We need a robot that pushes feed back to the fence in dairy barns. Cows nose their ration out into the alley, and farmers have to push it back several times a day and night. The machine should do those rounds alone, leave the feed loose along the fence, then go and charge. Plan for 60 a year. Build cost should stay under €12,000 and all tooling under €15,000. We have the usual farm-machinery works, with fabrication, machining, finishing and assembly, and suppliers around us for castings, plastics, rubber, springs, electronics and drive parts.

It has to fit within 2.0 m long, 1.15 m wide and 1.5 m high, and stay under 750 kg. Allow for 300 N of resistance from the feed, slopes of 5% and at least 6 m/min. Hard parts must clear 30 mm lumps on the floor. It should run 2 hours on a charge. Barns go from -10 to 40 °C, are full of muck and dust, and get hosed. Cows and people walk there, so it must stop for them. Use ISO 13854 for crushing gaps and EN 62485 for battery air.

It follows the 25 mm magnetic tape we lay and keeps its distance from the fence. Our dock gives 24 V at 50 A from two fixed rails along the direction of travel. The plus rail is 40 mm high, centred 1,306 mm above the floor, and is met sideways. The top of the minus rail is at 1,255 mm. Both lead in at 15 degrees. Allow 10 mm of sideways error and 5 mm in height. Whatever reaches up there must take a 200 N push from a cow along the direction of travel.

## Design

**What the alley asks of the drive**

I size the traction at the 750 kg limit. A 5% slope takes 368 N, rolling at 3% takes 221 N and the feed 300 N, 889 N in all. On 300 mm wheels that is 133 Nm, or 67 Nm for each of two driven wheels. Feed pushed sideways also pushes back: 300 N acting 470 mm ahead of the axle makes 141 Nm of yaw. Over a 620 mm track this adds 34 Nm to one wheel, so the worst wheel needs about 101 Nm.

**Moving feed sideways without packing it**

An angled blade is the cheapest tool. At 45 degrees it moves feed sideways no faster than the robot travels, about 7 m/min, so a heap builds up and is pressed. A transverse auger with a 345 mm lead at 50 rpm can carry it at 17 m/min and should leave it loose, which a trial must show. I choose the auger, 420 mm across, and let it lead.

If the whole 300 N acts at the flights' rim, it asks for 300 × 0.21 = 63 Nm. A 750 W motor at 1,500 rpm gives 4.8 Nm. Through 15:1 and a 2:1 chain that is 143 Nm before losses, and the drive is rated at 120 Nm.

The two starts are made of eight half-turn flights, laser-cut from 3.42 mm S235 and pressed to the helix. They are welded to a 114.3 mm tube. Pressing short pieces needs one small pair of blocks, which suits 60 machines a year. Keyed C45 stubs are drawn into the tube's hubs by an M12 tie rod, so the auger comes out without cutting welds. The far bearing floats.

**Keeping hands out of the flights**

The trough runs over the auger to a guard beam that clears the flights by 100 mm, the ISO 13854 gap for a hand. At the fence end the flights stop 104 mm short of the cheek plate that carries the bearing. Feed leaves below the auger's axis.

The mouth below the beam must stay open for feed. Safety edges therefore lead the machine, and a radar slows it at 1 m and stops it at 0.5 m. The radar's field starts about 490 mm up, above feed that the auger rolls up to 460 mm. Somebody lying down is under that field, and the edge across the front starts 410 mm up, so the open mouth stays a hazard to them. A second safety sensor must watch the whole mouth and the floor ahead of it, and stop wheels and auger before anyone reaches the flights. Tests must show that it tells a body from feed; if none does, a tool without open flights has to replace the auger. It may pack the feed, so it must first be shown to leave it loose.

**Two wheels, a castor and motors on top**

Two driven wheels steer by their speed difference, with a castor behind. Motors in line with the axles don't fit: only 481 mm is free between the inner walls, and two 330 mm gearmotors need 660 mm. Above the wheels the chassis is 740 mm wide inside, so they lie there end to end with 80 mm between them.

Each 250 W motor gives 1.5 Nm at 1,600 rpm. Through 100:1 and a 2:1 chain that is 298 Nm before losses. The drive is rated at 150 Nm, against the 101 Nm needed, and runs the robot at 7.2 m/min. At 150 Nm the duplex 08B chain pulls 2.2 kN on a 68.8 mm pitch radius. Slots and a screw give 16 mm of take-up.

Each 30 mm C45 axle has a flange bearing on both sides of its wheel. The castor wheel sweeps about 136 mm round its swivel, in a well of 150 mm.

**A frame that is also ballast**

A tube frame would be lighter but would need added weight for grip. I use a 19 mm plate floor instead: 0.80 m² × 19.05 mm of steel is about 120 kg. The 9.5 mm walls and bulkheads lock into one another with tenons, so they set their own positions before welding. That saves fixtures at this volume. Threads for the skins are drilled after welding, from a jig. Apart from the wheels, all hard parts stay 40 mm above the alley, and rubber reaches down to 2 mm.

**Energy and battery air**

Two hours at 1,300 W takes 2.6 kWh. Four 6 V, 200 Ah gel blocks hold 4.8 kWh, so two hours use 54%. Lithium would be lighter but dearer, and the 124 kg of gel helps here: it sits 472 mm behind the axle and holds the castor down against the auger.

By EN 62485, twelve cells at 8 mA/Ah need 0.05 × 12 × 8 × 0.2 = 0.96 m³/h, which asks for 27 cm² of opening. The grilles give about 33 cm² in, and holes in the fins' backs 40 cm² out.

**A hood that carries no mast load**

The hood has two hollow fins. Steel sheet of 1.5 mm would weigh 11.8 kg/m²; rotomoulded HDPE of 4 mm weighs 3.8 kg/m². Its mould is also far cheaper than an injection mould of this size.

HDPE moves about 270 × 0.00016 × 30 = 1.3 mm between screw rows from 20 to -10 °C. The outer rows therefore have 2 mm of play each way round their sleeves, and the middle row locates the skin. A folded steel spine takes the hinges, gas springs and lock. A bent 38.1 mm tube runs from it up one fin to the mast, so the dock's push goes to the hinges and the lock.

**Meeting the dock's rails**

A sprung brush meets the plus rail. It has 32 mm of travel and is pressed by 16, so it accepts 13 mm either way. Its spring gives 30 N at rest and 30 + 32 × 1.2 = 68 N at the stop. A bronze leaf rides on the minus rail, lifted by 18 mm and good from 8 to 34. The mast's holes step by 12 mm to set the height.

**Sheet, bought parts and cables**

The skins, the chain drive's cover and the control box's shell are laser-cut S235, powder coated. Small fittings such as the handle and screen bezel are printed in PA12, which needs no tools. Motors, drivers, bearings, chains, castor, switchgear and sensors are bought. The tape sensor sits in a nylon tray in a 120 by 260 mm floor window, which keeps steel away from its Hall elements. Cables cross the walls in grommets and the hood's hinge in loops.

**Building and servicing it**

The frame is welded and coated, then lowered over its wheels, and the axles are pushed through from the middle. Auger, motors and chains follow. The control box is wired and tested on the bench before it is bolted in. Batteries, skins, hood and mast come last. In service the hood opens to 45 degrees. Each 31 kg battery lifts out by its handle, which is heavy for one person. A workshop crane takes the weight, on a strap through the handle. Its legs can't run under sides that hang 40 mm above the alley, so it must be a counterbalanced one, whose jib reaches at least 300 mm past its feet. It comes in from the side, where a battery's middle lies 460 - 269 = 191 mm behind the side plate, and 217 mm behind the screen's frame. The front batteries have the least room above them. Lifted over the hood's seal, their tops are at 472 + 275 = 747 mm, and the open hood's rim passes over the jib at 1,198 mm. Of the 451 mm between, strap, hook and jib may take 350 mm.

**Check against the brief**

- **Size:** met, at 1,749 of 2,000 mm long, 1,020 of 1,150 mm wide and 1,356 of 1,500 mm high, over safety edges, screen, beam end and collector.
- **Mass:** not shown until it is weighed; 650 to 680 kg by estimate, against 750.
- **Speed and floor clearance:** met, at 7.2 m/min against 6 and 40 mm against 30.
- **Feed and slope:** torque is met. Grip is to be tested: if 60% of the weight is on the driven wheels, each carries 2,207 N, and the worst one needs a friction of (101 / 0.15) / 2,207 = 0.31.
- **Two hours:** not shown. What aged batteries give at 54 A and -10 °C must be worked out from the maker's curves, then tested.
- **Crushing gaps:** met at the cheek (104 mm). The beam's 100 mm leaves nothing for welding tolerance, so the beam must move out by that tolerance. Missed inside the mouth, where the flights run 12 mm from the trough, about 18 mm from the near wall and 40 mm above the alley. The open mouth needs its own risk assessment.
- **Stopping for people and cows:** to be tested for those who stand; missed for somebody lying in front of the mouth, below the radar's field and the front edge. A finger's reach to the chains is to be tested too.
- **Battery air:** met, 33 cm² against 27.
- **Tape and fence following:** to be tested.
- **Docking error:** met by the brush, with 13 mm sideways against 10, and by the leaf in height, with 10 mm down and 16 mm up against 5. The leaf's sideways overlap depends on the minus rail's width, which the buyer must give, and is to be tested.
- **Charging:** not shown. Twelve gel cells need about 12 × 2.35 = 28 V, and nothing on board raises the dock's 24 V. If the buyer confirms a fixed 24 V, a charger must be added.
- **200 N push:** to be tested on the whole mast. The head arm reaches about 248 MPa, in S355. The lock's cam, which may have to hold about 220 N, is still to be worked out.
- **Temperature:** to be tested. The mast's clamp in the fin has almost no play, so fin and tube must flex as the hood shrinks between the clamp and the middle screw row: 496 × 0.00016 × 30 = 2.4 mm in length, and about 2.1 mm in height. Whether the fin bears that must be worked out first.
- **Hosing:** to be tested. The battery grilles are open to spray from under the nose and need a baffle. The hood seal's squeeze and some cable grips are in doubt: the 3 mm squeeze must be worked out with its tolerances, and the cable entry's holes, drawn 0.4 mm wider than the cables, made to grip. The signal lamp hangs on one nut and needs a shake test.
- **Cost:** not costed. Build cost (€12,000) and tooling (€15,000) both need quotes before release. Flat laser-cut parts, self-locating plates, gel batteries, bought drives and a single large mould serve it.

I haven't yet worked the guarding of the mouth, the beam's move, the grilles' baffle and the tighter cable entry into the model that follows, and this holds up its release.

design.py (build123d, millimetres) builds the pieces and their assembly, and ends with product, the parts list, where each made piece names the folder of its shop programs. Its other words: bodies: what moves as one, the first standing still; joins: how the copies of a body hold; joints: a tree, each at 0 in the pose drawn; stops: copies that meet at the end of a range; loops: pins that close a linkage; couples: gears, screws, belts and cables; rolls: how it runs on the floor; springs: their two ends; cables: drawn only; order: each copy with the way it comes from, and how far; show: about six seconds of the product at work; along: threaded on before the wire is fixed; yearly: how many are made in a year; spec: the ratings, loads, sizes and flows of such a product; drives: what moves each axis. Part 1 of 5:

FILE: design.py
"""Autonomous barn feed pusher: a welded chassis on two driven wheels and a castor, a two-flight auger across its front
and a lifting hood with two fins. x runs from the round nose to the auger, which leads; the fence lies on the +y side."""
import functools
import math
from build123d import *
from build123d.topology.two_d import BRep_Builder

# ---- Stock and holes
FLOOR_T, SHELF_T, SEAT_T, WALL_T, BACKING_T, FLAT_T, PLATE_T, SKIN_T, SHEET_T, BOX_T = 19.05, 15.88, 12.7, 9.53, 7.94, 6.35, 4.76, 3.42, 3.04, 1.9
CLEAR = {3: 3.4, 4: 4.5, 5: 5.5, 6: 6.6, 8: 9, 10: 11, 12: 13.5}  # ISO 273, medium
CLINCH_HOLE, CLINCH_SHANK, STANDOFF_HOLE, GROMMET_HOLE = 8.7, 0.9, 4.2, 16
WASHER_T = {6: 1.6, 8: 1.6, 10: 2, 12: 2.5}  # ISO 7089
EDGE_BREAK, EDGE_ROUND = 0.3, 0.5  # on cut edges that a hand meets: the chamfer in the flat plates' programs, and the nose band's radius
NEAR, FAR = SIDES = (-1, 1)  # the screen's side, the fence's side

# ---- Body
HALF = 460  # over the side plates
SKIN_Y = HALF - SKIN_T
GROUND = 40
FLOOR_TOP = GROUND + FLOOR_T
SEAM_X, SEAM_GAP = 315, 6  # where the nose band meets the side plates
NOSE_R = (HALF ** 2 + SEAM_X ** 2) / (2 * SEAM_X)
NOSE_ARC = NOSE_R * math.asin(HALF / NOSE_R)
BAND_TOP, BAND_RISE = 378, 0.085
BAND_ARCH = [(0, 118), (110, 116), (185, 110), (248, 99), (307, 82), (363, 67), (400, 57), (445, 50), (499, 44), (586, 40)]  # run, z
RIM_Z, RIM_ANGLE = 382, 7  # the hood's lower edge: its height at the nose tip, and its rise
RISE = math.tan(math.radians(RIM_ANGLE))
SEAL_H, SEAL_W, SEAL_END, SEAL_R = 16, 14, 1416, 36
SEAL_BASE_T, SEAL_FOAM_T = 9, 10  # the hood's rim sinks 3 into the foam
RIM = Plane((0, 0, RIM_Z), x_dir=(1, 0, RISE), z_dir=(-RISE, 0, 1))
SILL = Plane((0, 0, RIM_Z - SEAL_H), x_dir=RIM.x_dir, z_dir=RIM.z_dir)
BROW_Z, FRONT_X = 541, 1645
FRONT = [(FRONT_X, 163), (FRONT_X, 404), (1605, 471), (1480, BROW_Z)]  # the bevelled front of the side plates, upward
TOE, TOE_HEEL = [(1690, GROUND), (1618, 131)], (1560, GROUND)  # the toe is butt-welded on along the line of the lower bevel
SKIN_SCREWS, SKIN_HOLE = {NEAR: (370, 518, 766), FAR: (370, 518, 766, 1200)}, (619, 127)
CUP_X, CUP_Z, CUP_BORE, CUP_D, CUP_FLOOR, CUP_HOLE = 1538, (160, 434), 22, 28, 45, 11
TAB, TAB_REACH, SKIN_TABS, BAND_TABS = 32, 28, (400, 820, 1240), (-63, -40, -14, 14, 40, 63)
# The skins hang by their tabs, whose screws float 3.5 each way in the deck under wide washers. The threads in the floor's edges and
# for the cups are drilled after welding, from a jig that hangs under the deck as the side plates do
TAB_HOLE, TAB_WASHER = 13, (6.6, 22, 2)  # ISO 7094
COVER_R, COVER_HEAD_R, COVER_WINDOW_R, COVER_WINDOW_HEAD_R = 155, 78, 115, 40
GASKET_T, GASKET_W, GASKET_GAP = 5, 8, SKIN_T  # foam, and the room that spacers or bosses leave it
COVER_SCREWS, COVER_HOLE = [(1153, 491), (1070, 412), (1438, 389), (1305, 145)], (1055, 451)

# ---- Chassis
WALL_Y = 370  # the walls' inner faces
WALL_OUT, CASE_W = WALL_Y + WALL_T, SKIN_Y - WALL_Y - WALL_T
NOSE_WALL_X, MID_WALL_X, AXLE_WALL_X, FLOOR_END, FLOOR_CORNER_R = 195, 735, 1110, 1280, 2
WHEEL_BOX_TOP, CASE_Z, CASE_SEAM_Z, CASE_END_X = 318, 112, 181, 795
TENON, TENON_PLAY, TENON_Z, SHELF_TENON_Y, PEG = 40, 0.4, (120, 280), 120, 15  # the plates lock into each other before they are welded
DECK_END, DECK_TONGUE, OVAL_X, OVAL = 1428, 1462, 1020, (380, 680)
SHELF_Z, BAY_PLAY = 200, 6  # walls, nose bulkhead and shelf stand so far from the batteries, whose feet clear the welds
DRAIN_D, DRAINS_X, INLET_D, INLET_AT = 12, (600, 930), 70, (80, 270)  # two grilles, 33 cm2 free, air the batteries (EN 62485)
WHEEL_COVER_SCREWS, WHEEL_COVER_DROP = (-140, 140), 22
SEAT, SEAT_R = 120, 10  # the thicker plate that is let into the wall for the auger's bearing
HANGER_Y = HALF - SEAT_T  # the auger's fence end hangs on a cheek plate
PANEL_X, PANEL_Z, PANEL_BOLT_Y = 1440, 505, 170
BEAM, BEAM_WALL, BEAM_X, BEAM_Z, BEAM_END = 38.1, 4.76, 1683, 425, 530  # it clears the flights by 100, a hand and wrist (ISO 13854)
BEAM_FRONT, POST_X, POST_Y, POST_FROM = BEAM_X + BEAM / 2, 1669, -WALL_OUT - BEAM / 2, 155
EDGE_L, EDGE_BOLTS, CORNER_EDGE_L, CORNER_BOLTS = 900, (-400, 0, 400), 230, (-80, 80)  # their tips lead the toe by 59 and 45
SIDE_EDGE_L, SIDE_BOLTS, SIDE_EDGE_AT = 200, (-70, 70), (135, 18)  # on that cheek: along its lower edge, and in from it
RADAR_H, RADAR_TILT = 42, 12  # its beam is 20 degrees high, so the field's floor rises from z 490, over the highest feed that the auger rolls up (460)
EDGE_Y, RADAR_BOLT_Y, LIFTING_Y, LIFTING_HOLE = EDGE_L / 2 - WALL_OUT, 60, 250, 22
SCRAPER_T, SCRAPER_BOLTS, SCRAPER_FROM = 8, range(-330, 431, 152), -378
WING_X, WING_ANGLE, WING_BOLT_Z, WING_BOLTS, WING_CLAMPS, WING_TIP = 1535, 28, 80, (1470, 1505), (45, 100), 192
WING_TAIL = -65  # the flap runs on under the wall, to within the scraper's width

# ---- Drives
WHEEL_X, WHEEL_R, WHEEL_W, TRACK = 930, 150, 100, 620
INNER_Y = TRACK - WALL_OUT  # each wheel runs midway between a wall and an inner wall
AUGER_X, AUGER_Z, AUGER_R, AUGER_LEAD, FLIGHT_SHIFT = 1400, 250, 210, 345, -45  # the flights end 104 short of the cheek: nothing shears there (ISO 13854)
AUGER_Y, AUGER_SPAN = (HALF - WALL_OUT) / 2, (HALF + WALL_OUT) / 2  # its middle, and from there to each bearing's foot
AUGER_HALF = AUGER_SPAN - 16.5
CORE_D, CORE_WALL, HUB_L, SHIELD_D, ROOT_GAP = 114.3, 6.35, 60, 200, 0.1
HUB_D, HUB_FLANGE_D, HUB_FLANGE_T = 98, 112, 10  # the spigot is loose in any tube of this size; the flange butts on its end
TROUGH_R, TROUGH_FROM, TROUGH_STEP, TROUGH_TO = 222, 80, 106, 237.3
TROUGH_LIP = (BEAM_X - BEAM / 2 - AUGER_X - (TROUGH_R + PLATE_T) * math.cos(math.radians(TROUGH_FROM))) / math.sin(math.radians(TROUGH_FROM))
AXLE_D, STUB_D, OUTPUT_D, SHAFT_PLAY = 30, 35, 25, 0.02
ROD_L, ROD_IN, ROD_TAP, ROD_BORE, FLOAT = 850, 23, 26, 13, 3  # the M12 tie rod draws both stubs' collars onto the hubs; the far bearing floats
UCF206, UCF207 = (30, 108, 83, 10, 13, 31, 40.2, 38.1), (35, 117, 92, 12, 15, 34, 44.4, 42.9)  # bore, square, bolts, M, foot, body, over all, ring
KEYS = {30: (8, 7, 4), 35: (10, 8, 5), 25: (8, 7, 4)}  # DIN 6885: width, height, depth in the shaft
PITCH, ROLLER_D, CHAIN_W, TOOTH_W, ROW_PITCH, SPROCKET_L = 12.7, 8.51, 7.75, 7.2, 13.92, 25  # ISO 08B-2: 22 MPa in the joints at rated torque
TEETH_W = TOOTH_W + ROW_PITCH
PINION_TEETH, SPROCKET_TEETH, WHEEL_LINKS, AUGER_LINKS, AUGER_CHAIN_ANGLE = 17, 34, 64, 78, 147
WHEEL_CENTRES, AUGER_CENTRES = 242, 331.6
MOTOR_Z = WHEEL_R + WHEEL_CENTRES
AUGER_MOTOR = (AUGER_X + AUGER_CENTRES * math.cos(math.radians(AUGER_CHAIN_ANGLE)), AUGER_Z + AUGER_CENTRES * math.sin(math.radians(AUGER_CHAIN_ANGLE)))
MOTOR_FLANGE, MOTOR_FLANGE_T, MOTOR_BOLTS, MOTOR_PILOT, MOTOR_PLUG, MOTOR_EYE = 120, 16, 92, 70, 240, 32  # the flanges stand square to the deck
TAKE_UP, LET_OFF, JACK_GAP, JACK_OUT, JACK_L = 16, 2, 6, 10, 40  # screws of one length move the motors so far, to take up 2.5 % of wear or more
WHEEL_CHAIN_Y, AUGER_CHAIN_Y = WALL_OUT + UCF206[6], WALL_OUT + UCF207[6]  # the sprockets' inner faces
AXLE_FROM, AXLE_TO = INNER_Y - UCF206[6] + 0.3, WHEEL_CHAIN_Y + SPROCKET_L - 0.3
COLLAR_D, COLLAR_L = 40, 10  # the end screw draws wheel, spacer, outer bearing and sprocket against it; the inner bearing floats
SPACER_D, SPACER_L = 41, WALL_OUT + UCF206[6] - UCF206[7] - (TRACK + WHEEL_W) / 2
STUB_FROM, STUB_COLLAR = AUGER_HALF - HUB_L, AUGER_SPAN + UCF207[6] - UCF207[7]
CASTOR_X, CASTOR_R, CASTOR_TRAIL, CASTOR_PLATE, CASTOR_BOLTS, CASTOR_ROOM = 295, 80, 55, (140, 175, 9), (105, 140), 150

# ---- Fittings of the side plate and the hood
SCREEN_AT, BEZEL, BEZEL_T, BEZEL_TILT, BEZEL_SCREWS = (687, 368), (152, 116), 18, 6, (138, 80)
SCREEN, SCREEN_CUT, SCREEN_DEPTH, SCREEN_SCREWS, SCREEN_PLUG = (128, 102, 5), (119, 93), 26, (100, 74), (0, 16)  # 4.3 inch panel
SCREEN_RIM, SCREEN_RIM_H = 7, 3  # its frame stands proud of the bezel, round a sunk front foil
FLAP_AT, FLAP_D, FLAP_SEAT_T, FLAP_T, FLAP_BORE, FLAP_SCREWS_R = (686, 236), 120, 10, 6, 88, 52
FLAP_HINGE, FLAP_KNUCKLE, FLAP_EARS, FLAP_OPEN = (60, 12), 30, 64, 120  # the hinge: above the middle, out from the plate
FLAP_LEAF, FLAP_PIN_L = 14, 60
HANDLE_X, HANDLE_Z, HANDLE, HANDLE_POST_Y = 34, 423, (12, 140, 20), 58
HANDLE_FOOT_X, HANDLE_SPLAY, HANDLE_LEAN = 66.4, 3, 6.5
STOP_FOOT_Z, STOP_SLOPE = 558.5, (-122, 66)
STOP_AT, STOP_Z, STOP_SEAT_D, STOP_SCREW_R, STOP_BOSS_D = (460, -345), 575, 50, 20, 6.5
STOP_HOLE, STOP_ROOM, STOP_PANEL_T, STOP_NOTCH, STOP_WAY = 22.5, 31, 2, (3.2, 12.9), 25
SPINE_FROM, SPINE_WEB_END, SPINE_HALF, SPINE_BOLTS, SPINE_BOLT_Y, PAD_T = 770, 1385, 172, (800, 1070, 1340), 70, 2
PAD_FREE, SLEEVE = 2.5, (6.4, 8, 10)  # rubber washers before they are squeezed to PAD_T; the sleeves that their screws clamp
SPINE_WAYS = (12, 9, 12)  # the hood's holes, row by row: the middle row locates it, the outer ones let it swell and shrink along the steel spine
HINGE_X, HINGE_H, STRUT_FOOT_X, STRUT_FOOT_H, STRUT_HEAD, HOOD_OPEN = 1442, 14, 795, 30, (1170, 556), 45
PIN_D, PIN_HOLE, EYE_W, ARM_SLOT, ARM_SLOT_H = 8, 8.3, 9.5, 12.7, 32
EYE_Y = SPINE_HALF + WASHER_T[8]
PIN_GRIP = SHEET_T + WASHER_T[8] + WALL_T + 0.3
LOCK_X, LOCK_D, LOCK_HEAD, LOCK_WAY, LOCK_L, CAM_REACH, CAM_T, CAM_SQUARE = 800, 19, (22.5, 6.5), 25, 30, 45, 3, 8  # the hood's lock
VENT_D, VENTS_Y, VENTS_Z, BLEED_D, BLEED_AT = 20, (335, 365, 395), (760, 790), 12, (331, 1112)  # 40 cm2 of outlet under the fins' backs

# ---- Mast and charging head
FOOT_Y, FOOT_W, FOOT_FROM, FOOT_KNEE, FOOT_TOP, FOOT_BOLTS = -370, 44, 1000, 1132, 1190, (1158, 1180)
FOOT_PAD_W, FOOT_PAD_TO, FOOT_SCREWS, FOOT_SLEEVE_D = 92, 1090, (60, 60), 12  # the foot and a plate inside clamp four sleeves in the fin's back
FOOT_PAD_Z = (FOOT_FROM + FOOT_PAD_TO) / 2
# That plate is welded to a bent tube, which runs down the fin and through both flanges of the spine: the mast stands on the hinges, not on the skin
STAY_D, STAY_WALL, STAY_R, STAY_X, STAY_DROP, STAY_OUT, STAY_Z = 38.1, 3, 80, 1285, 38, 6, (980, 1080)
MAST_Y, MAST_W, MAST_FROM, MAST_TOP, MAST_COLUMNS, MAST_PITCH, MAST_HOLES = -419, 50, 962, 1310, 26, 12, 28
MAST_BOLTS, ARM_BOLTS = {NEAR: (1070, 1094), FAR: (1106, 1130)}, (1274, 1298)  # in the strip's outer and inner row
ARM_TIP, ARM_H, ARM_LEG, ARM_SCALLOP, ARM_SCREWS, ARM_SCREW_DROP = -305, 52, 60, (34, 12, 8), (-322, -352), 16
HEAD_Z, HEAD_OUT, GUIDE_FROM, GUIDE_TO, GUIDE_DROP = 1306, 25, -390, -300, 50
HEEL_W, HEEL_DROP, HEEL_JOIN = 24, (12, 36), 30  # the guide's heel reaches back under the plunger's tail to the tongue's root
PLUNGER_D, PLUNGER_TAP, PLUNGER_TRAVEL, DISC_D, DISC_T, BRUSH_D, BRUSH_T, HUB_T = 14, 15, 32, 100, 5, 88, 26, 13
SPRING_D, SPRING_WIRE, SPRING_COILS, SPRING_FREE = 24, 2, 11, 93  # 1.2 N/mm, 30 N as it sits
SPRING_SEAT, HUB_IN = 80, 12  # the hub runs in the spring's pocket, so the plunger bears over 90
# The dock's two rails lead in at 15 degrees at most. One, 40 high, presses the brush by 16, and may by 3 to 29: 3 of muck under one wheel and
# half a degree of heading take 12 of the 13. The other lifts the tongue by 18, and may by 8 to 34: from 5 of muck under the tyres to a bald tread
TONGUE_T, TONGUE_W, TONGUE_ROOT, TONGUE_KNEE, TONGUE_TIP = 1.52, 38, (-450, -430), -320, (-290, 68)
TONGUE_SCREWS, TAIL_BOLT = [(side * 6.5, TONGUE_ROOT[0] + 7) for side in SIDES], (-34, sum(TONGUE_ROOT) / 2)  # the latter in an ear, for the minus cable
FIN_CABLES_X, FIN_CABLES_Y, FIN_CABLES_Z, FIN_CABLES_LEAN = 1550.7, (-342, -398), 934, 11

# ---- Electrics
BATTERY, BATTERY_X, BATTERY_Y, POLE_X, POLE_Y = (244, 190, 275), (333, 583), 269, 88, 62  # four blocks of 31 kg, each lifted out by its handle
BATTERY_PAD, PAD_SQUEEZED = (200, 44, 9), 6  # foam, between the strap and a battery's lid
STRAP_W, STRAP_H, STRAP_BOLT_Z = 60, 22, 366
STRAP_TONGUE, STRAP_SLOT, STRAP_SHORT = 16, (50, 10), 14  # its tongue runs through the middle bulkhead, so the bay may be 6 longer or shorter
STRAP_Z = FLOOR_TOP + BATTERY[2] + PAD_SQUEEZED
BOX_FROM, BOX_TO, BOX_HALF, BOX_TOP, BOX_LIP, BOX_EAR, BOX_BOLT_Y, LID_T = 250, 640, 135, 345, 20, 30, 120, 6
BOX_GASKET_T, BOX_GASKET_GAP, BOX_GASKET_W, UNIT_FOOT = 6, 4, 9, 4  # soft foam, inside the lid's screws
LID_SCREW_OUT, LID_HOLE, LIMITER_D, LIMITER_HEAD = 11, 8, 7, (12, 1)  # the screws clamp headed sleeves, which set the squeeze and leave the lid free to swell
BOX_BASE = SHELF_Z + SHELF_T
BOX_FLOOR, LID_Z = BOX_BASE + PLATE_T, BOX_TOP + PLATE_T + BOX_GASKET_GAP
LANE, POWER_Z, SIGNAL_Z, ENTRY = 18, 302, 318, (204, 36)  # the harness leaves the box in two rows of eleven lanes
BOARD, BOARD_AT, BOARD_HOLES, BOARD_T, STANDOFF_H = (100, 148), (315, 28), (90, 138), 2.4, 12
BOARD_Z = BOX_BASE + STANDOFF_H
PLUG_ROW_X, INNER_ROW_X, RELAY_PLUG_Y, CHARGE_PLUG_Y, DOCK_PLUG_Y, SUPPLY_PLUG_Y = 285, 347, -24, 0, 16, (40, 45)
RELAY_AT, CONTACTOR_X, BLOCK_X, HOLDER_AT, RESISTOR_AT = (315, -78), 455, 565, (425, 95), (455, 55)
CHARGE_Y, MAIN_Y, SECOND_Y = CONTACTOR_Y = (-99, -54, -9)
DRIVER_Y, DRIVER_Z, DRIVER, DRIVER_BOLTS = (-72, 0, 72), 165, (100, 50, 150), 178
MOTOR_CABLE, AUGER_CABLE, AUGER_SOCKET = 10, 19, 40
SOCKET_H, SUPPLY_SOCKET, BUS_SOCKETS, BUS_SOCKET_Y, MOTOR_SOCKET_Z = 6, 34, (62, 84), 12, 200  # on a driver: supply, CAN and STO in and out, motor
GUIDE_X, GUIDE_BOARD, GUIDE_WINDOW, GUIDE_BOLT_Y, GUIDE_HOLE_Y, GUIDE_PLUG = 1138, (36, 184), (120, 260), 143, 87, (8, 36)
GUIDE_FLANGE, GUIDE_FLANGE_T, GUIDE_GROOVE, GUIDE_STANDOFF = (142, 2 * GUIDE_BOLT_Y + 16), 7, 3.5, 22
HALL_COUNT, HALL_PITCH, HALL_X = 16, 10, -12  # the row lies in the window's middle, 60 from the floor's steel
SONARS = [(420, 320), (1150, 330)]
ISOLATOR_STUDS, ISOLATOR_BOLTS = (-18, 18), 80  # two on top for the battery, two at the side for the dock
DOCK_GROMMETS = [(774, 385), (761, 345)]  # the dock's plus goes out to the isolator, and comes back
LOOM_X, FUSED_Z, FEED_Z, LOOM_Z = 719, 378, 392, 418  # cables that cross the battery bays keep to the bulkhead
PANEL_Y = {"edge": -125, "camera": -70, "radar": 40, "lamp": 120}
HOOD_SENSOR, DECK_CABLES_X, DECK_CABLES_Y, LOOP_H = (1240, -140), (1325, 1353, 1381), -205, 60

# ---- Hood, one half. A row is a station from the nose's middle to past the fin: the run along the rim, the lip's width, the
# shoulder (inset, z), (x, y, z) of the ridge's foot, of its outer and of its inner edge, and (x, y) of the hollow's floor.
HOOD_ROWS = [
    (0, 62, (69, 463), (96, 0, 467), (114, 0, 512), (220, 0, 569), (310, 0)),
    (45, 62, (69, 463), (104, 15, 469), (125, 14, 516), (223, 12, 570), (313, 12)),
    (115, 56, (64, 466), (128, 47, 477), (154, 37, 530), (239, 29, 576), (326, 25)),
    (220, 41, (53, 475), (180, 99, 494), (204, 70, 552), (272, 49, 589), (352, 38)),
    (345, 33, (46, 489), (242, 155, 517), (266, 108, 580), (320, 70, 608), (392, 51)),
    (475, 27, (44, 503), (310, 205, 541), (336, 146, 610), (382, 93, 629), (442, 65)),
    (592, 22, (52, 514), (385, 240, 565), (415, 184, 640), (452, 120, 652), (502, 83)),
    (707, 19, (62, 530), (480, 268, 592), (505, 220, 668), (535, 153, 677), (572, 106)),
    (847, 18, (60, 556), (599, 298, 624), (615, 256, 692), (635, 190, 699), (660, 134)),
    (997, 18, (52, 580), (730, 330, 650), (740, 292, 707), (750, 226, 714), (764, 164)),
    (1147, 18, (43, 596), (870, 370, 664), (875, 338, 714), (880, 260, 723), (885, 196)),
    (1297, 18, (33, 610), (1020, 409, 668), (1020, 388, 724), (1020, 290, 730), (1020, 228)),
    (1427, 18, (26, 632), (1150, 426, 694), (1150, 416, 767), (1150, 306, 753), (1150, 254)),
    (1537, 18, (23, 655), (1260, 433, 730), (1260, 427, 828), (1260, 311, 808), (1260, 270)),
    (1627, 18, (21, 675), (1350, 436, 765), (1350, 432, 906), (1350, 309, 880), (1350, 278)),
    (1707, 18, (20, 695), (1430, 438, 800), (1430, 435, 1004), (1430, 303, 970), (1430, 281)),
    (1787, 18, (20, 715), (1510, 438, 840), (1510, 435, 1136), (1510, 297, 1124), (1510, 281)),
    (1887, 18, (20, 740), (1610, 438, 890), (1610, 434, 1330), (1610, 294, 1330), (1610, 280)),
]
HOOD_BLENDS = (14, 14, 36, 18, 36, 34, 60)  # how far the creases are rounded: lip, skirt, shoulder, foot, two edges, hollow
HOOD_WALL = 4  # rotomoulded
LIP_EDGE, LIP_T, LIP_END, LIP_FADE = 3, 11, 1310, 95
LIP_GAIN, TIP_GAIN = 0.25, 0.12  # powder gathers in the lip (mm) and in the fins' tips (of the wall)
HOLLOW_Z, HOLLOW_RISE = 524, 0.07  # the hollow's floor, carried on to x = 0, and its slope
HOLLOW = Plane((0, 0, HOLLOW_Z), x_dir=(1, 0, HOLLOW_RISE), z_dir=(-HOLLOW_RISE, 0, 1))
LABEL_AT, LABEL, LABEL_DEEP, LABEL_FLARE = 445, (90, 26), 0.6, 14  # a recess in it for the type plate
HOOD_END, FIN_END, FIN_TOP = 1413, 1572, 1141
FIN_KNEE, FIN_KNEE_R = (1552, 910), 600  # the fin's back: two straights and the arc between them
FIN_EDGE_R, FIN_TIP_R = 16, 11
MOULD_TOLERANCE = 0.08  # to which the free-form skin is modelled


def rim_z(x):
    return RIM_Z + x * RISE


def hollow_z(x):
    return HOLLOW_Z + x * HOLLOW_RISE


def rim_point(run, inset):
    """The place in plan at that run along the rim from the nose's middle, and so far in."""
    def edge(s):
        a = min(s, NOSE_ARC) / NOSE_R
        return Vector(NOSE_R * (1 - math.cos(a)) + max(s - NOSE_ARC, 0), NOSE_R * math.sin(a))
    way = (edge(run + 45) - edge(run - 45)).normalized()
    return edge(run) + Vector(way.Y, -way.X) * inset


def faired(points, steps):
    """Points on the fair curve (a cubic B-spline) that these points control, steps to each span."""
    p = [points[0] * 2 - points[1], *points, points[-1] * 2 - points[-2]]
    out = []
    for k in range((len(points) - 1) * steps + 1):
        i = min(k // steps, len(points) - 2)
        t = k / steps - i
        weights = ((1 - t) ** 3, 3 * t ** 3 - 6 * t * t + 4, -3 * t ** 3 + 3 * t * t + 3 * t + 1, t ** 3)
        out.append(sum((q * (w / 6) for q, w in zip(p[i + 1:i + 4], weights[1:])), p[i] * (weights[0] / 6)))
    return out


@functools.cache
def hood_sections():
    """Sections of the skin from the lip to the middle of the hollow. The first lies just across the middle plane."""
    rows = [(r, -1) for r in HOOD_ROWS[2:0:-1]] + [(r, 1) for r in HOOD_ROWS]
    along = lambda pick: faired([pick(r, s) for r, s in rows], 3)[5:]
    rim = along(lambda r, s: Vector(r[0] * s, r[1], r[2][0]))
    high = along(lambda r, s: r[2][1])
    ridge = [along(lambda r, s: Vector(r[k][0], r[k][1] * s, r[k][2])) for k in (3, 4, 5)]
    floor = along(lambda r, s: Vector(r[6][0], r[6][1] * s, hollow_z(r[6][0])))
    creases = []
    for (run, lip, inset), z, foot, outer, inner, low in zip(rim, high, *ridge, floor):
        at = lambda d, h: (p := rim_point(run, d)) + Vector(0, 0, rim_z(p.X) + h)
        gone = (1 - math.cos(math.pi * min(max((at(0, 0).X - LIP_END) / LIP_FADE, 0), 1))) / 2
        edge, middle = gone * (lip - 3), low.X + 130 * math.exp(-(run / 800) ** 2)
        creases.append([at(edge - 2, -70), at(edge, LIP_EDGE), at(lip, LIP_T + 26 * gone), rim_point(run, inset) + Vector(0, 0, z),
                        foot, outer, inner, low, Vector(middle, 0, hollow_z(middle))])
    sections = []
    for i, row in enumerate(creases):
        polygon = [row[0]]
        for k, blend in enumerate(HOOD_BLENDS, 1):
            way = (creases[min(i + 1, len(creases) - 1)][k] - creases[max(i - 1, 0)][k]).normalized()
            back = lambda leg: row[k] + leg / (2.3 ** 3 + (leg.cross(way).length / blend) ** 3) ** (1 / 3)
            polygon += [back(row[k - 1] - row[k]), row[k], back(row[k + 1] - row[k])]
        sections.append(faired([*polygon, row[-1]], 2))
    return [[Vector(p.X, -p.Y, p.Z) for p in sections[2]], *sections[1:]]


def hood_loft(wall):
    """Half the hood as a solid, or with wall the room in it."""
    net, wires = hood_sections(), []
    for i, row in enumerate(net[1:], 1):
        before, after = net[i - 1], net[i + 1] if i + 1 < len(net) else [p * 2 - q for p, q in zip(row, net[i - 1])]
        points = list(row)
        for j, p in enumerate(row if wall else []):
            a, b = row[j - 1] if j else p * 2 - row[1], row[j + 1] if j + 1 < len(row) else p * 2 - row[-2]
            n = (after[j] - before[j]).cross(b - a).normalized() if j < len(row) - 2 else Vector(HOLLOW_RISE, 0, -1).normalized()
            points[j] = p + n * (wall + LIP_GAIN * (j < 7))
        if i + 1 == len(net):
            points = [Vector(row[-1].X, p.Y, p.Z) for p in points]
        a, b = points[0], points[-1]
        under = [b, Vector(b.X, b.Y, 250), Vector(a.X, a.Y, 250), a]
        skin = Edge.make_spline(points, parameters=list(range(len(points))))
        wires.append(Wire([skin, *(Edge.make_line(p, q) for p, q in zip(under, under[1:]))]))
    return Solid.make_loft(wires)


def hood_side(wall, under=0):
    """The hood's limits from the side: its rim (or so far under it), the fin's back and the fin's tip."""
    with BuildSketch(Plane.XZ) as side:
        foot, knee = Vector(HOOD_END, rim_z(HOOD_END)), Vector(FIN_KNEE)
        Polygon((-200, 100), (foot.X - (foot.Y - 100) * (knee - foot).X / (knee - foot).Y, 100), FIN_KNEE, (FIN_END, FIN_TOP), (-200, FIN_TOP - (FIN_END + 200) * RISE), align=None)
        fillet(side.vertices().sort_by(Axis.Y)[2], FIN_KNEE_R)
        if wall:
            offset(amount=-wall, kind=Kind.INTERSECTION)
        Polygon((-300, 0), (1700, 0), (1700, rim_z(1700) - under), (-300, rim_z(-300) - under), align=None, mode=Mode.SUBTRACT)
    return side.sketch


@functools.cache
def hood_half(wall, under=0):
    with BuildPart() as half:
        add(hood_loft(wall))
        extrude(hood_side(wall, under), amount=600, both=True, mode=Mode.INTERSECT)
        skin = half.faces().sort_by(SortBy.AREA)[-1]
        tip = lambda: half.faces().filter_by(GeomType.PLANE).sort_by(Axis.Z)[-1]
        backs = [f for f in half.faces() if f.center().X > HOOD_END and f != tip() and f != skin]
        fillet([e for f in backs for e in f.edges() if e in skin.edges()], FIN_EDGE_R - wall)
        fillet(tip().edges(), FIN_TIP_R - wall * (1 - TIP_GAIN))
        for z, flare in ((-LABEL_DEEP, 0), (LABEL_DEEP, LABEL_FLARE)):
            with BuildSketch(HOLLOW.offset(z - wall)), Locations((LABEL_AT, 0)):
                SlotOverall(*(size + flare for size in LABEL))
        loft(ruled=True, mode=Mode.SUBTRACT)
    return half.part


def both_halves(half):
    """The faces of a half and of its mirror image, without those in the middle plane."""
    faces = [f for f in half.faces() if max(abs(v.Y) for v in f.vertices()) > 1]
    return faces + [f.mirror(Plane.XZ) for f in faces]


@functools.cache
def hood_shell():
    outer, inner = (ShapeList(both_halves(hood_half(wall))) for wall in (0, HOOD_WALL))
    on_rim = lambda f: all(abs(v.Z - rim_z(v.X)) < 0.01 for v in f.vertices())
    edge = [f for a, b in zip(outer.filter_by(on_rim), inner.filter_by(on_rim)) for f in a.cut(b).faces()]
    return Solid(Shell([f for f in [*outer, *inner] if not on_rim(f)] + edge))


# ---- Places and outlines that several pieces share
def sill_z(x):
    return rim_z(x) - SEAL_H


def under_deck(x):
    return sill_z(x) - PLATE_T * math.hypot(1, RISE)


def uphill(x):
    """The distance along the sloping deck to the place over x."""
    return x * math.hypot(1, RISE)


def upright(y):
    """A plate drawn in (x, z), from y toward the screen's side."""
    return Plane.XZ.offset(-y).location


def across(x):
    """A plate drawn in (y, z), from x toward the auger."""
    return Plane.YZ.offset(x).location


def outward(side, x, y, z):
    """A place on that side, y from the middle, with its z pointing outward and its y up."""
    return Plane((x, side * y, z), x_dir=(-side, 0, 0), z_dir=(0, side, 0)).location


def facing(point, way):
    return Plane(point, z_dir=way).location


FLIP = Rot(0, 180, 0)


def lift(z):
    return Pos(0, 0, z)


def corners(width, height=None, at=(0, 0)):
    return [(at[0] + i * width / 2, at[1] + j * (height or width) / 2) for i in SIDES for j in SIDES]


def mirrored(points):
    """An outline from its half at +y."""
    return [*points, *((x, -y) for x, y in reversed(points))]


def holes(d, points):
    with Locations(*points):
        Circle(d / 2, mode=Mode.SUBTRACT)


def outline(*points, mode=Mode.ADD):
    area = sum(a[0] * b[1] - b[0] * a[1] for a, b in zip(points, (*points[1:], points[0])))
    Polygon(*(points if area > 0 else points[::-1]), align=None, mode=mode)


def rounded(sketch, radius, *points):
    fillet([sketch.vertices().sort_by_distance((*p, 0))[0] for p in points], radius)


def drum(d, z0, z1, at=(0, 0), mode=Mode.ADD):
    with Locations((*at, (z0 + z1) / 2)):
        Cylinder(d / 2, abs(z1 - z0), mode=mode)


def bore(d, z0, z1, points=((0, 0),)):
    with Locations(*[(*p, (z0 + z1) / 2) for p in points]):
        Cylinder(d / 2, abs(z1 - z0), mode=Mode.SUBTRACT)


def slab(x0, x1, y0, y1, z0, z1, mode=Mode.ADD):
    with Locations(((x0 + x1) / 2, (y0 + y1) / 2, (z0 + z1) / 2)):
        Box(abs(x1 - x0), abs(y1 - y0), abs(z1 - z0), mode=mode)


def pin_hole(d, place, depth):
    """A hole from that place, so deep against its z."""
    with Locations(place * lift(-depth / 2)):
        Cylinder(d / 2, depth, mode=Mode.SUBTRACT)


def turned(*points):
    """A body of revolution about z from its outline in (diameter, z)."""
    with BuildSketch(Plane.XZ) as section:
        outline(*[(d / 2, z) for d, z in points])
    revolve(section.sketch, axis=Axis.Z)


def folded(points, t, radius=None):
    """The section of a bent sheet that lies to the left of this line."""
    radius = radius or bend_radius(t)
    p = [Vector(q) for q in points]
    left = [Vector(-(b - a).Y, (b - a).X).normalized() for a, b in zip(p, p[1:])]
    other = [q + (m + n) * (t / (1 + m.dot(n))) for q, m, n in zip(p, [left[0], *left], [*left, left[-1]])]
    with BuildSketch(mode=Mode.PRIVATE) as section:
        outline(*[(q.X, q.Y) for q in p + other[::-1]])
        for a, b, m, n in zip(p[1:], other[1:], left, left[1:]):
            inner, outer = (b, a) if m.cross(n).Z > 0 else (a, b)
            rounded(section, radius, (inner.X, inner.Y))
            rounded(section, radius + t, (outer.X, outer.Y))
    return section.sketch


def bend_radius(t, thicknesses=1.25):
    return math.ceil(thicknesses * t)


def teardrop(big, small, centres):
    """Two circles on the x axis and the tangents between them."""
    s = (big - small) / centres
    c = math.sqrt(1 - s * s)
    with BuildSketch(mode=Mode.PRIVATE) as shape:
        with BuildLine():
            a, b = (big * s, big * c), (centres + small * s, small * c)
            ThreePointArc(a, (-big, 0), (a[0], -a[1]))
            ThreePointArc(b, (centres + small, 0), (b[0], -b[1]))
            Line(a, b)
            Line((a[0], -a[1]), (b[0], -b[1]))
        make_face()
    return shape.sketch


AUGER_DRIVE = Pos(AUGER_X, AUGER_Z) * Rot(0, 0, AUGER_CHAIN_ANGLE)


def keyway(d, z0, z1):
    """The DIN 6885 keyway of a hub, toward +x."""
    w, h, deep = KEYS[d]
    slab(0, d / 2 + h - deep + 0.3, -w / 2, w / 2, z0, z1, Mode.SUBTRACT)


def key_seat(d, z, length):
    """The pocket for a DIN 6885 key in a shaft, toward +x."""
    w, h, deep = KEYS[d]
    with BuildSketch(Plane.YZ.offset(d / 2 - deep)) as seat:
        with Locations((0, z)):
            SlotOverall(length, w, rotation=90)
    extrude(seat.sketch, amount=h, mode=Mode.SUBTRACT)


def hood_spot(point, bearing, elevation):
    """The plane that touches the hood's outside at that point; the angles give the way in which it looks."""
    way = Vector(1, 0, 0).rotate(Axis.Y, -elevation).rotate(Axis.Z, bearing)
    return Plane(point, x_dir=Vector(0, 0, 1).cross(way), z_dir=way)


HINGE = SILL.from_local_coords((uphill(HINGE_X), 0, HINGE_H))
STRUT_FOOT = SILL.from_local_coords((uphill(STRUT_FOOT_X), 0, STRUT_FOOT_H))
STRUT_L = math.dist((STRUT_FOOT.X, STRUT_FOOT.Z), STRUT_HEAD)
STRUT_ANGLE = math.degrees(math.atan2(STRUT_HEAD[1] - STRUT_FOOT.Z, STRUT_HEAD[0] - STRUT_FOOT.X))
OPEN_HEAD = HINGE + (Vector(STRUT_HEAD[0], 0, STRUT_HEAD[1]) - HINGE).rotate(Axis.Y, HOOD_OPEN)
STRUT_STROKE = (OPEN_HEAD - STRUT_FOOT).length - STRUT_L
STRUT_TRAVEL = 160  # the gas springs' own stroke: 21 of it are left when the hood is shut
SPINE = HOLLOW.offset(-HOOD_WALL - PAD_T)
SPINE_HOLES = [(x, side * SPINE_BOLT_Y) for x in SPINE_BOLTS for side in SIDES]
HANDLE_FEET = [hood_spot((HANDLE_FOOT_X, side * HANDLE_POST_Y, HANDLE_Z), 180 - side * HANDLE_SPLAY, HANDLE_LEAN) for side in SIDES]
STOP_SPOT = hood_spot((*STOP_AT, STOP_FOOT_Z), *STOP_SLOPE)
STOP_SCREWS = [STOP_SPOT.location * Pos(side * STOP_SCREW_R, 0) for side in SIDES]
FIN_LEAN = (FIN_END - FIN_KNEE[0]) / (FIN_TOP - FIN_KNEE[1])


def fin_back(y, z):
    """A place on the fin's flat back, with its z pointing out."""
    return Plane((FIN_KNEE[0] + (z - FIN_KNEE[1]) * FIN_LEAN, y, z), x_dir=(0, 1, 0), z_dir=(1, 0, -FIN_LEAN)).location


def fin_root(y, z):
    """A place on the flat that overhangs under the fin's knee, with its z pointing out."""
    lean = (FIN_KNEE[0] - HOOD_END) / (FIN_KNEE[1] - rim_z(HOOD_END))
    return Plane((FIN_KNEE[0] + (z - FIN_KNEE[1]) * lean, y, z), x_dir=(0, 1, 0), z_dir=(1, 0, -lean)).location


FOOT_SCREW_PLACES = [fin_back(FOOT_Y, FOOT_PAD_Z) * Pos(p) for p in corners(*FOOT_SCREWS)]
STAY_WAY = [*(SPINE.from_local_coords((STAY_X, y, -STAY_DROP)) for y in (SPINE_HALF + STAY_OUT, FOOT_Y)),
            *((fin_back(FOOT_Y, z) * lift(-HOOD_WALL - BACKING_T - STAY_D / 2)).position for z in STAY_Z)]
FIN_GROMMETS = [hood_spot((FIN_CABLES_X, y, FIN_CABLES_Z), 0, -FIN_CABLES_LEAN).location for y in FIN_CABLES_Y]
FOOT_X = fin_back(0, FOOT_KNEE).position.X
BRACKET_X, MAST_X, ARM_X = (FOOT_X + k * FLAT_T for k in (1, 2, 3))
HEAD = Plane((ARM_X + PLATE_T + HEAD_OUT, 0, HEAD_Z), x_dir=(-1, 0, 0), z_dir=(0, 1, 0)).location  # z along the plunger, y up
DISC_Y = GUIDE_TO + PLUNGER_TRAVEL + HUB_T
WING = Plane((WING_X, -WALL_OUT, 0), x_dir=Vector(1, 0, 0).rotate(Axis.Z, -WING_ANGLE), z_dir=Vector(0, -1, 0).rotate(Axis.Z, -WING_ANGLE))
SCREEN_FACE = lift(BEZEL_T) * Rot(-BEZEL_TILT, 0, 0)
FLAP_SCREWS = [(FLAP_SCREWS_R * math.cos(a), FLAP_SCREWS_R * math.sin(a)) for a in map(math.radians, (30, 150, 270))]
WALL_GROMMETS = {NEAR: [(LOOM_X, LOOM_Z), (FLAP_AT[0] + ISOLATOR_STUDS[0], FUSED_Z), (LOOM_X, FEED_Z), *DOCK_GROMMETS], FAR: [(LOOM_X, LOOM_Z), SONARS[1]]}
ISOLATOR_SCREWS = [(FLAP_AT[0] + side * ISOLATOR_BOLTS / 2, FLAP_AT[1]) for side in SIDES]
SKIN_TAB_PLACES = {side: [SILL.location * Pos(uphill(x), side * (SKIN_Y - TAB_REACH), -PLATE_T) * Rot(0, 0, side * 90) for x in SKIN_TABS] for side in SIDES}


def band_tab(angle):
    """A tab under the deck, whose edge meets the nose band at that angle from the tip."""
    r, a = NOSE_R - SHEET_T - TAB_REACH - 0.3, math.radians(angle)
    x = NOSE_R - r * math.cos(a)
    return SILL.location * Pos(uphill(x) - PLATE_T * RISE, r * math.sin(a), -PLATE_T) * Rot(0, 0, 180 - angle)


BAND_TAB_PLACES = [band_tab(angle) for angle in BAND_TABS]
TAB_PLACES = [*SKIN_TAB_PLACES[NEAR], *SKIN_TAB_PLACES[FAR], *BAND_TAB_PLACES]
UNIT_SCREWS = [*((x + side * 48, y) for x, y in (RELAY_AT, *((CONTACTOR_X, y) for y in CONTACTOR_Y)) for side in SIDES),
               *((x + side * 22, y) for x, y in (HOLDER_AT, RESISTOR_AT) for side in SIDES), *((BLOCK_X + side * 33, y) for side, y in zip(SIDES, (45, -45)))]
BOX_X = (BOX_FROM + BOX_TO) / 2
BOX_BOLTS = corners(BOX_TO - BOX_FROM + 2 * BOX_EAR, 2 * BOX_BOLT_Y, at=(BOX_X, 0))
WHEEL_BOX_X, WHEEL_BOX_L = (MID_WALL_X + WALL_T + AXLE_WALL_X) / 2, AXLE_WALL_X - MID_WALL_X - WALL_T
WHEEL_COVER_X = WHEEL_BOX_X + WALL_T / 2
CHEEK_EDGE = [(AUGER_X + SEAT / 2, AUGER_Z), (BEAM_X - BEAM / 2, BEAM_Z - BEAM / 2)]
SIDE_EDGE = Plane(CHEEK_EDGE[0], x_dir=Vector(CHEEK_EDGE[1]) - Vector(CHEEK_EDGE[0]), z_dir=(0, 0, 1)).location * Pos(SIDE_EDGE_AT)
JACK_SCREWS = [(SILL.to_local_coords(Vector(WHEEL_X, 0, MOTOR_Z)).X, side * (WALL_Y - MOTOR_FLANGE_T / 2)) for side in SIDES]


# ---- The welded chassis
def tenons(width, height, points):
    with Locations(*points):
        Rectangle(width, height)


def mortises(width, height, points):
    with Locations(*points):
        Rectangle(width + TENON_PLAY, height + TENON_PLAY, mode=Mode.SUBTRACT)


def make_floor():
    """Thick, for the weight that the wheels need to grip. The wheel boxes are open below, so that muck drops out."""
    with BuildPart() as floor:
        with BuildSketch() as plan:
            outline(*mirrored([(NOSE_WALL_X, 345), (250, 410), (SEAM_X + 7, SKIN_Y), (FLOOR_END, SKIN_Y)]))
            with Locations((CASTOR_X - CASTOR_ROOM, 0)):
                SlotCenterToCenter(2 * CASTOR_ROOM, 2 * CASTOR_ROOM, mode=Mode.SUBTRACT)
            rounded(plan, FLOOR_CORNER_R, *mirrored([(NOSE_WALL_X, CASTOR_ROOM), (FLOOR_END, SKIN_Y)]))
            with Locations(*[(WHEEL_BOX_X, side * TRACK / 2) for side in SIDES]):
                RectangleRounded(WHEEL_BOX_L - 12, 2 * WALL_Y - TRACK, 10, mode=Mode.SUBTRACT)
            mortises(TENON, 2 * WALL_OUT - TRACK, [(WHEEL_X, side * TRACK / 2) for side in SIDES])
            with Locations((GUIDE_X, 0)):
                RectangleRounded(*GUIDE_WINDOW, 10, mode=Mode.SUBTRACT)
            holes(5, [(GUIDE_X, side * GUIDE_BOLT_Y) for side in SIDES])
            holes(DRAIN_D, [(x, 0) for x in DRAINS_X])
        extrude(amount=FLOOR_T)
        for side in SIDES:
            for x in SKIN_SCREWS[side]:
                pin_hole(6, outward(side, x, SKIN_Y, FLOOR_T / 2), 18)
        for y in SCRAPER_BOLTS:
            pin_hole(6, across(FLOOR_END) * Pos(y, FLOOR_T / 2), 18)
    return floor.part


def motor_slots(at, angle):
    """A gearmotor's pilot and bolts slide that way, to tension its chain."""
    middle = Pos(at) * Rot(0, 0, angle) * Pos((TAKE_UP - LET_OFF) / 2, 0)
    with Locations(middle):
        SlotCenterToCenter(TAKE_UP + LET_OFF, MOTOR_PILOT + 0.5, mode=Mode.SUBTRACT)
    with Locations(*[middle * Pos(p) for p in corners(MOTOR_BOLTS)]):
        SlotCenterToCenter(TAKE_UP + LET_OFF, CLEAR[10], mode=Mode.SUBTRACT)


def bearing_holes(unit, at):
    holes(unit[0] + 20, [at])
    holes(unit[3], corners(unit[2], at=at))


def wall_sketch(side, front):
    with BuildSketch(mode=Mode.PRIVATE) as wall:
        outline((NOSE_WALL_X, FLOOR_TOP), *front, (NOSE_WALL_X, under_deck(NOSE_WALL_X)))
        tenons(TENON, 2 * PEG, [(WHEEL_X, FLOOR_TOP)])
        mortises(WALL_T, TENON, [(x + WALL_T / 2, z) for x in (NOSE_WALL_X, MID_WALL_X, AXLE_WALL_X) for z in TENON_Z])
        bearing_holes(UCF206, (WHEEL_X, WHEEL_R))
        motor_slots((WHEEL_X, MOTOR_Z), 90 + RIM_ANGLE)
        holes(GROMMET_HOLE, WALL_GROMMETS[side])
    return wall.sketch


def make_near_wall():
    brow = BROW_Z - 1
    horn = [(POST_X + BEAM / 2, POST_FROM), (POST_X + BEAM / 2, POST_FROM + CORNER_EDGE_L), (BEAM_FRONT, BEAM_Z - BEAM / 2), (BEAM_FRONT, BEAM_Z + BEAM / 2), (FRONT[2][0] + 15, BEAM_Z + BEAM / 2)]
    with BuildPart() as wall:
        with BuildSketch():
            add(wall_sketch(NEAR, [(FLOOR_END, FLOOR_TOP), (FLOOR_END, GROUND), (WING_X - 5, GROUND), (FRONT_X - 1, POST_FROM), *horn,
                                   *((x - 1, min(z, brow)) for x, z in FRONT[2:]), ((brow - under_deck(0)) / RISE, brow)]))
            with Locations((AUGER_X, AUGER_Z)):
                RectangleRounded(SEAT + 0.4, SEAT + 0.4, SEAT_R + 0.2, mode=Mode.SUBTRACT)
            motor_slots(AUGER_MOTOR, 180 + RIM_ANGLE)
            holes(5, ISOLATOR_SCREWS)
            holes(8, [*((x, WING_BOLT_Z) for x in WING_BOLTS), *((CUP_X, z) for z in CUP_Z)])
        extrude(amount=WALL_T)
    return wall.part


def make_far_wall():
    """Ends on the trough's back: the auger runs on past it."""
    with BuildPart() as wall:
        with BuildSketch():
            add(wall_sketch(FAR, [(FLOOR_END - 10, FLOOR_TOP), (FLOOR_END - 10, AUGER_Z), (PANEL_X, AUGER_Z), (PANEL_X, under_deck(PANEL_X))]))
            holes(2 * (TROUGH_R + PLATE_T), [(AUGER_X, AUGER_Z)])
        extrude(amount=WALL_T)
    return wall.part


def make_auger_hanger():
    """Holds the auger's far bearing from above. As a cheek it shuts off the side of the gap that narrows between flights and trough; the feed leaves under it."""
    half, low, back, top = SEAT / 2, AUGER_Z - SEAT / 2, CHEEK_EDGE[1][0], BEAM_Z + BEAM / 2
    feet = [(AUGER_X + way * half, low) for way in SIDES]
    with BuildPart() as hanger:
        with BuildSketch() as side:
            outline(*feet, *CHEEK_EDGE, (back, top), (BEAM_FRONT - 4, top), (BEAM_FRONT - 4, top + 14), (DECK_TONGUE, under_deck(DECK_TONGUE)), (AUGER_X - half, under_deck(AUGER_X - half)))
            rounded(side, SEAT_R, *feet, CHEEK_EDGE[0], (BEAM_FRONT - 4, top + 14))
            bearing_holes(UCF207, (AUGER_X, AUGER_Z))
            holes(5, [SIDE_EDGE * Pos(x, 0) for x in SIDE_BOLTS])
        extrude(amount=SEAT_T)
    return hanger.part


def make_bearing_seat():
    """Flush with the wall outside, and thick enough for the M12 threads."""
    with BuildPart() as seat:
        with BuildSketch():
            RectangleRounded(SEAT, SEAT, SEAT_R)
            bearing_holes(UCF207, (0, 0))
        extrude(amount=SEAT_T)
    return seat.part

def make_inner_wall():
    start, end, top = MID_WALL_X + WALL_T, AXLE_WALL_X + WALL_T + 12, WHEEL_BOX_TOP - bend_radius(SHEET_T)
    with BuildPart() as wall:
        with BuildSketch():
            outline((start, FLOOR_TOP), (end, FLOOR_TOP), (end, top), (start, top))
            tenons(TENON, 2 * PEG, [(WHEEL_X, FLOOR_TOP)])
            tenons(2 * WALL_T, TENON, [(start, z) for z in TENON_Z])
            mortises(WALL_T, TENON, [(AXLE_WALL_X + WALL_T / 2, z) for z in TENON_Z])
            bearing_holes(UCF206, (WHEEL_X, WHEEL_R))
            holes(6, [(WHEEL_COVER_X + x, WHEEL_BOX_TOP - WHEEL_COVER_DROP) for x in WHEEL_COVER_SCREWS])
        extrude(amount=WALL_T)
    return wall.part


def make_wheel_cover():
    """Keeps what the tyre throws up from the motors, and slides out from under them so that the wheel box can be washed."""
    with BuildPart() as cover:
        extrude(Plane.YZ * folded([(0, -WHEEL_COVER_DROP - 12), (0, 0), (WALL_Y - INNER_Y - 1, 0)], SHEET_T), amount=(WHEEL_BOX_L + WALL_T) / 2 - 1, both=True)
        for x in WHEEL_COVER_SCREWS:
            pin_hole(CLEAR[6], facing((x, 0, -WHEEL_COVER_DROP), (0, 1, 0)), SHEET_T)
    return cover.part


def make_castor_well():
    """Shuts the castor off from the batteries, between floor and shelf."""
    with BuildPart() as well:
        front, back = NOSE_WALL_X + WALL_T, CASTOR_X + CASTOR_ROOM
        extrude(folded([(front, CASTOR_ROOM), (back, CASTOR_ROOM), (back, -CASTOR_ROOM), (front, -CASTOR_ROOM)], SHEET_T), amount=SHELF_Z - FLOOR_TOP)
    return well.part


def bulkhead(top, start=-WALL_Y, end=WALL_Y):
    outline((start, FLOOR_TOP), (end, FLOOR_TOP), (end, top), (start, top))
    tenons(2 * WALL_T, TENON, [(y, z) for y in (start, end) for z in TENON_Z])


def battery_bulkhead(top):
    bulkhead(top)
    mortises(TENON, SHELF_T, [(side * SHELF_TENON_Y, SHELF_Z + SHELF_T / 2) for side in SIDES])


def make_nose_bulkhead():
    with BuildPart() as wall:
        with BuildSketch():
            battery_bulkhead(under_deck(NOSE_WALL_X))
            with Locations((0, FLOOR_TOP)):  # the castor swings through the arch
                RectangleRounded(2 * CASTOR_ROOM - 10, 2 * (SHELF_Z - 20 - FLOOR_TOP), 40, mode=Mode.SUBTRACT)
            holes(8, [(side * BATTERY_Y, STRAP_BOLT_Z) for side in SIDES])
            holes(INLET_D, [(side * INLET_AT[0], INLET_AT[1]) for side in SIDES])
        extrude(amount=WALL_T)
    return wall.part


def make_middle_bulkhead():
    with BuildPart() as wall:
        with BuildSketch():
            battery_bulkhead(under_deck(MID_WALL_X + 0.8))
            with Locations((0, POWER_Z)):
                RectangleRounded(ENTRY[0] + 16, 60, 15, mode=Mode.SUBTRACT)
            with Locations(*[(side * BATTERY_Y, STRAP_Z + SHEET_T - STRAP_SLOT[1] / 2) for side in SIDES]):
                RectangleRounded(*STRAP_SLOT, 1, mode=Mode.SUBTRACT)
            mortises(WALL_T, TENON, [(side * (INNER_Y + WALL_T / 2), z) for side in SIDES for z in TENON_Z])
            holes(5, [(y, DRIVER_Z + side * DRIVER_BOLTS / 2) for y in DRIVER_Y for side in SIDES])
        extrude(amount=WALL_T)
    return wall.part


def make_axle_bulkhead():
    """The front of a wheel box."""
    with BuildPart() as wall:
        with BuildSketch():
            bulkhead(WHEEL_BOX_TOP, TRACK / 2 - WALL_Y, WALL_Y - TRACK / 2)
        extrude(amount=WALL_T)
    return wall.part


def make_shelf():
    """Carries castor and control box. Its edges and two ears keep the batteries in their places."""
    half, ear = BATTERY_Y - BATTERY[1] / 2 - BAY_PLAY, BATTERY_X[1] + BATTERY[0] / 2 + BAY_PLAY
    with BuildPart() as shelf:
        with BuildSketch():
            outline(*mirrored([(NOSE_WALL_X + WALL_T, half), (ear, half), (ear, BATTERY_Y + 50), (MID_WALL_X, BATTERY_Y + 50)]))
            tenons(2 * WALL_T, TENON, [(x, side * SHELF_TENON_Y) for x in (NOSE_WALL_X + WALL_T, MID_WALL_X) for side in SIDES])
            holes(12, corners(*CASTOR_BOLTS, at=(CASTOR_X, 0)))
            holes(6, BOX_BOLTS)
        extrude(amount=SHELF_T)
    return shelf.part


def nose_plan(tip, seam, half, end):
    """The body's plan on the sloping deck: the nose's arc from tip to seam, and straight sides to end."""
    with BuildSketch(mode=Mode.PRIVATE) as plan:
        with BuildLine():
            ThreePointArc((uphill(seam), half), (uphill(tip), 0), (uphill(seam), -half))
            Polyline((uphill(seam), half), (uphill(end), half), (uphill(end), -half), (uphill(seam), -half))
        make_face()
    return plan.sketch


def make_deck():
    with BuildPart() as deck:
        with BuildSketch():
            add(nose_plan(SHEET_T + 2, SEAM_X + 4, SKIN_Y - 0.3, DECK_END))
            outline((uphill(DECK_END), 2 - WALL_OUT), (uphill(DECK_TONGUE), 2 - WALL_OUT), (uphill(DECK_TONGUE), SKIN_Y - 0.3), (uphill(DECK_END), SKIN_Y - 0.3))
            with Locations((uphill((NOSE_WALL_X + WALL_T + MID_WALL_X) / 2 - 0.8), 0)):
                RectangleRounded(uphill(MID_WALL_X - NOSE_WALL_X - WALL_T + 2), 2 * WALL_Y, 5, mode=Mode.SUBTRACT)
            with Locations((uphill(OVAL_X), 0)):
                SlotOverall(OVAL[1], OVAL[0], rotation=90, mode=Mode.SUBTRACT)
            holes(TAB_HOLE, [tuple(SILL.to_local_coords(place.position))[:2] for place in TAB_PLACES])
            holes(GROMMET_HOLE, [(uphill(x), DECK_CABLES_Y) for x in DECK_CABLES_X])
            holes(CLEAR[8], JACK_SCREWS)
            holes(18, [(uphill(HOOD_SENSOR[0]), HOOD_SENSOR[1])])  # M18 x 1
        extrude(amount=PLATE_T)
    return deck.part


def make_trough():
    """Rolled round the auger's back, and carried straight on over it to the guard beam: there is no slot from above, and no edge to shear against."""
    inner, outer = TROUGH_R, TROUGH_R + PLATE_T
    with BuildPart() as trough:
        for start, end, far in ((TROUGH_FROM, TROUGH_STEP, HANGER_Y), (TROUGH_STEP, TROUGH_TO, SKIN_Y)):
            with BuildSketch(Plane.XZ.rotated((0, 0, start - TROUGH_FROM))):
                outline((inner, -far), (outer, -far), (outer, WALL_Y), (inner, WALL_Y))
            revolve(axis=Axis.Z, revolution_arc=end - start)
        slab(inner, outer, -TROUGH_LIP, 0, -HANGER_Y, WALL_Y)
    return trough.part


def box_tube(z0, z1):
    with BuildSketch(Plane.XY.offset(z0)) as section:
        RectangleRounded(BEAM, BEAM, 2 * BEAM_WALL)
        RectangleRounded(BEAM - 2 * BEAM_WALL, BEAM - 2 * BEAM_WALL, BEAM_WALL, mode=Mode.SUBTRACT)
    extrude(section.sketch, amount=z1 - z0)


def make_guard_beam():
    with BuildPart() as beam:
        box_tube(-BEAM_END, WALL_Y)
        for y in EDGE_BOLTS:
            pin_hole(5, across(BEAM / 2) * Pos(0, -EDGE_Y - y), 6)
        for side in SIDES:
            pin_hole(5, facing((0, BEAM / 2, side * RADAR_BOLT_Y - AUGER_Y), (0, 1, 0)), 6)
        pin_hole(CLEAR[6], facing((0, -BEAM / 2, 0), (0, -1, 0)), 6)  # vent
    return beam.part


def make_guard_post():
    """Carries the upright safety edge, ahead of the chain case."""
    with BuildPart() as post:
        box_tube(-CORNER_EDGE_L / 2, CORNER_EDGE_L / 2)
        for z in CORNER_BOLTS:
            pin_hole(5, across(BEAM / 2) * Pos(0, z), 6)
    return post.part


def make_front_plate():
    low = AUGER_Z + math.sqrt((TROUGH_R + PLATE_T) ** 2 - (PANEL_X - AUGER_X) ** 2)
    with BuildPart() as plate:
        with BuildSketch():
            outline((-WALL_Y, low), (HANGER_Y, low), (HANGER_Y, under_deck(PANEL_X)), (-WALL_Y, under_deck(PANEL_X)))
            with Locations((0, PANEL_Z)):
                RectangleRounded(2 * PANEL_BOLT_Y - 40, 46, 8, mode=Mode.SUBTRACT)
            holes(6, [(side * PANEL_BOLT_Y, PANEL_Z) for side in SIDES])
        extrude(amount=FLAT_T)
    return plate.part


def case_strip(points):
    with BuildPart() as strip:
        extrude(folded(points, SKIN_T), amount=CASE_W)
    return strip.part


def make_case_brow():
    """Closes the chain case, between wall and side plate, above and in front."""
    return case_strip([(FRONT_X - 1, CASE_SEAM_Z), *((x - 1, min(z, BROW_Z - 1)) for x, z in FRONT[1:]), (DECK_END + 2, BROW_Z - 1)])


def make_near_case_floor():
    return case_strip([(FLOOR_END, FLOOR_TOP), (FLOOR_END, CASE_Z), (FRONT_X - 45, CASE_Z), (FRONT_X - 1, CASE_Z + 44), (FRONT_X - 1, CASE_SEAM_Z)])


def make_case_end():
    """Closes the chain case toward the nose, and keeps fingers that come through the round flap from the chain."""
    with BuildPart() as end:
        slab(-CASE_W / 2, CASE_W / 2, FLOOR_TOP, under_deck(CASE_END_X), 0, SKIN_T)
    return end.part


def lug(height, t, hole=PIN_HOLE, r=11):
    with BuildPart() as part:
        with BuildSketch() as side:
            outline((-r - 6, 0), (r + 6, 0), (r, height), (-r, height))
            with Locations((0, height)):
                Circle(r)
            holes(hole, [(0, height)])
        extrude(amount=t)
    return part.part


def make_hinge_lug():
    return lug(HINGE_H, WALL_T)


def make_strut_lug():
    return lug(STRUT_FOOT_H, SHEET_T)


def make_lifting_lug():
    """Takes a shackle: two stand over the nose bulkhead and two, which also serve for towing, on the guard beam."""
    return lug(28, WALL_T, LIFTING_HOLE, 23)


def make_jack_lug():
    """Its screw pushes the auger motor along its slots."""
    with BuildPart() as jack:
        with BuildSketch() as face:
            outline((-16, -JACK_OUT), (16, -JACK_OUT), (16, 14), (-16, 14))
            rounded(face, 8, (16, 14), (-16, 14))
            holes(8, [(0, 0)])
        extrude(amount=WALL_T)
    return jack.part


def make_lock_keeper():
    """A hook on the deck, under which the lock's cam turns. It is drawn from the lock's seat on the spine."""
    foot = lambda x: tuple(SPINE.to_local_coords(Vector(x, 0, sill_z(x))) - Vector(LOCK_X, 0, 0))[::2]
    throat, lip = -CAM_REACH - 4, -CAM_REACH + 14
    points = [(throat - 16, 14 - LOCK_L), (lip, 14 - LOCK_L), (lip, -LOCK_L), (throat, -LOCK_L), (throat, -LOCK_L - 16)]
    with BuildPart() as keeper:
        with BuildSketch() as side:
            outline(foot(MID_WALL_X + WALL_T), *points, foot(MID_WALL_X + WALL_T + 44))
            rounded(side, 3, *points[:2], points[3])
        extrude(amount=FLAT_T / 2, both=True)
    return keeper.part


# ---- Side plates, nose band and what they carry
def skin_sketch(side, front):
    with BuildSketch(mode=Mode.PRIVATE) as skin:
        outline((SEAM_X, GROUND), *front, (SEAM_X, sill_z(SEAM_X)))
        holes(CLEAR[6], [(x, GROUND + FLOOR_T / 2) for x in SKIN_SCREWS[side]])
    return skin.sketch
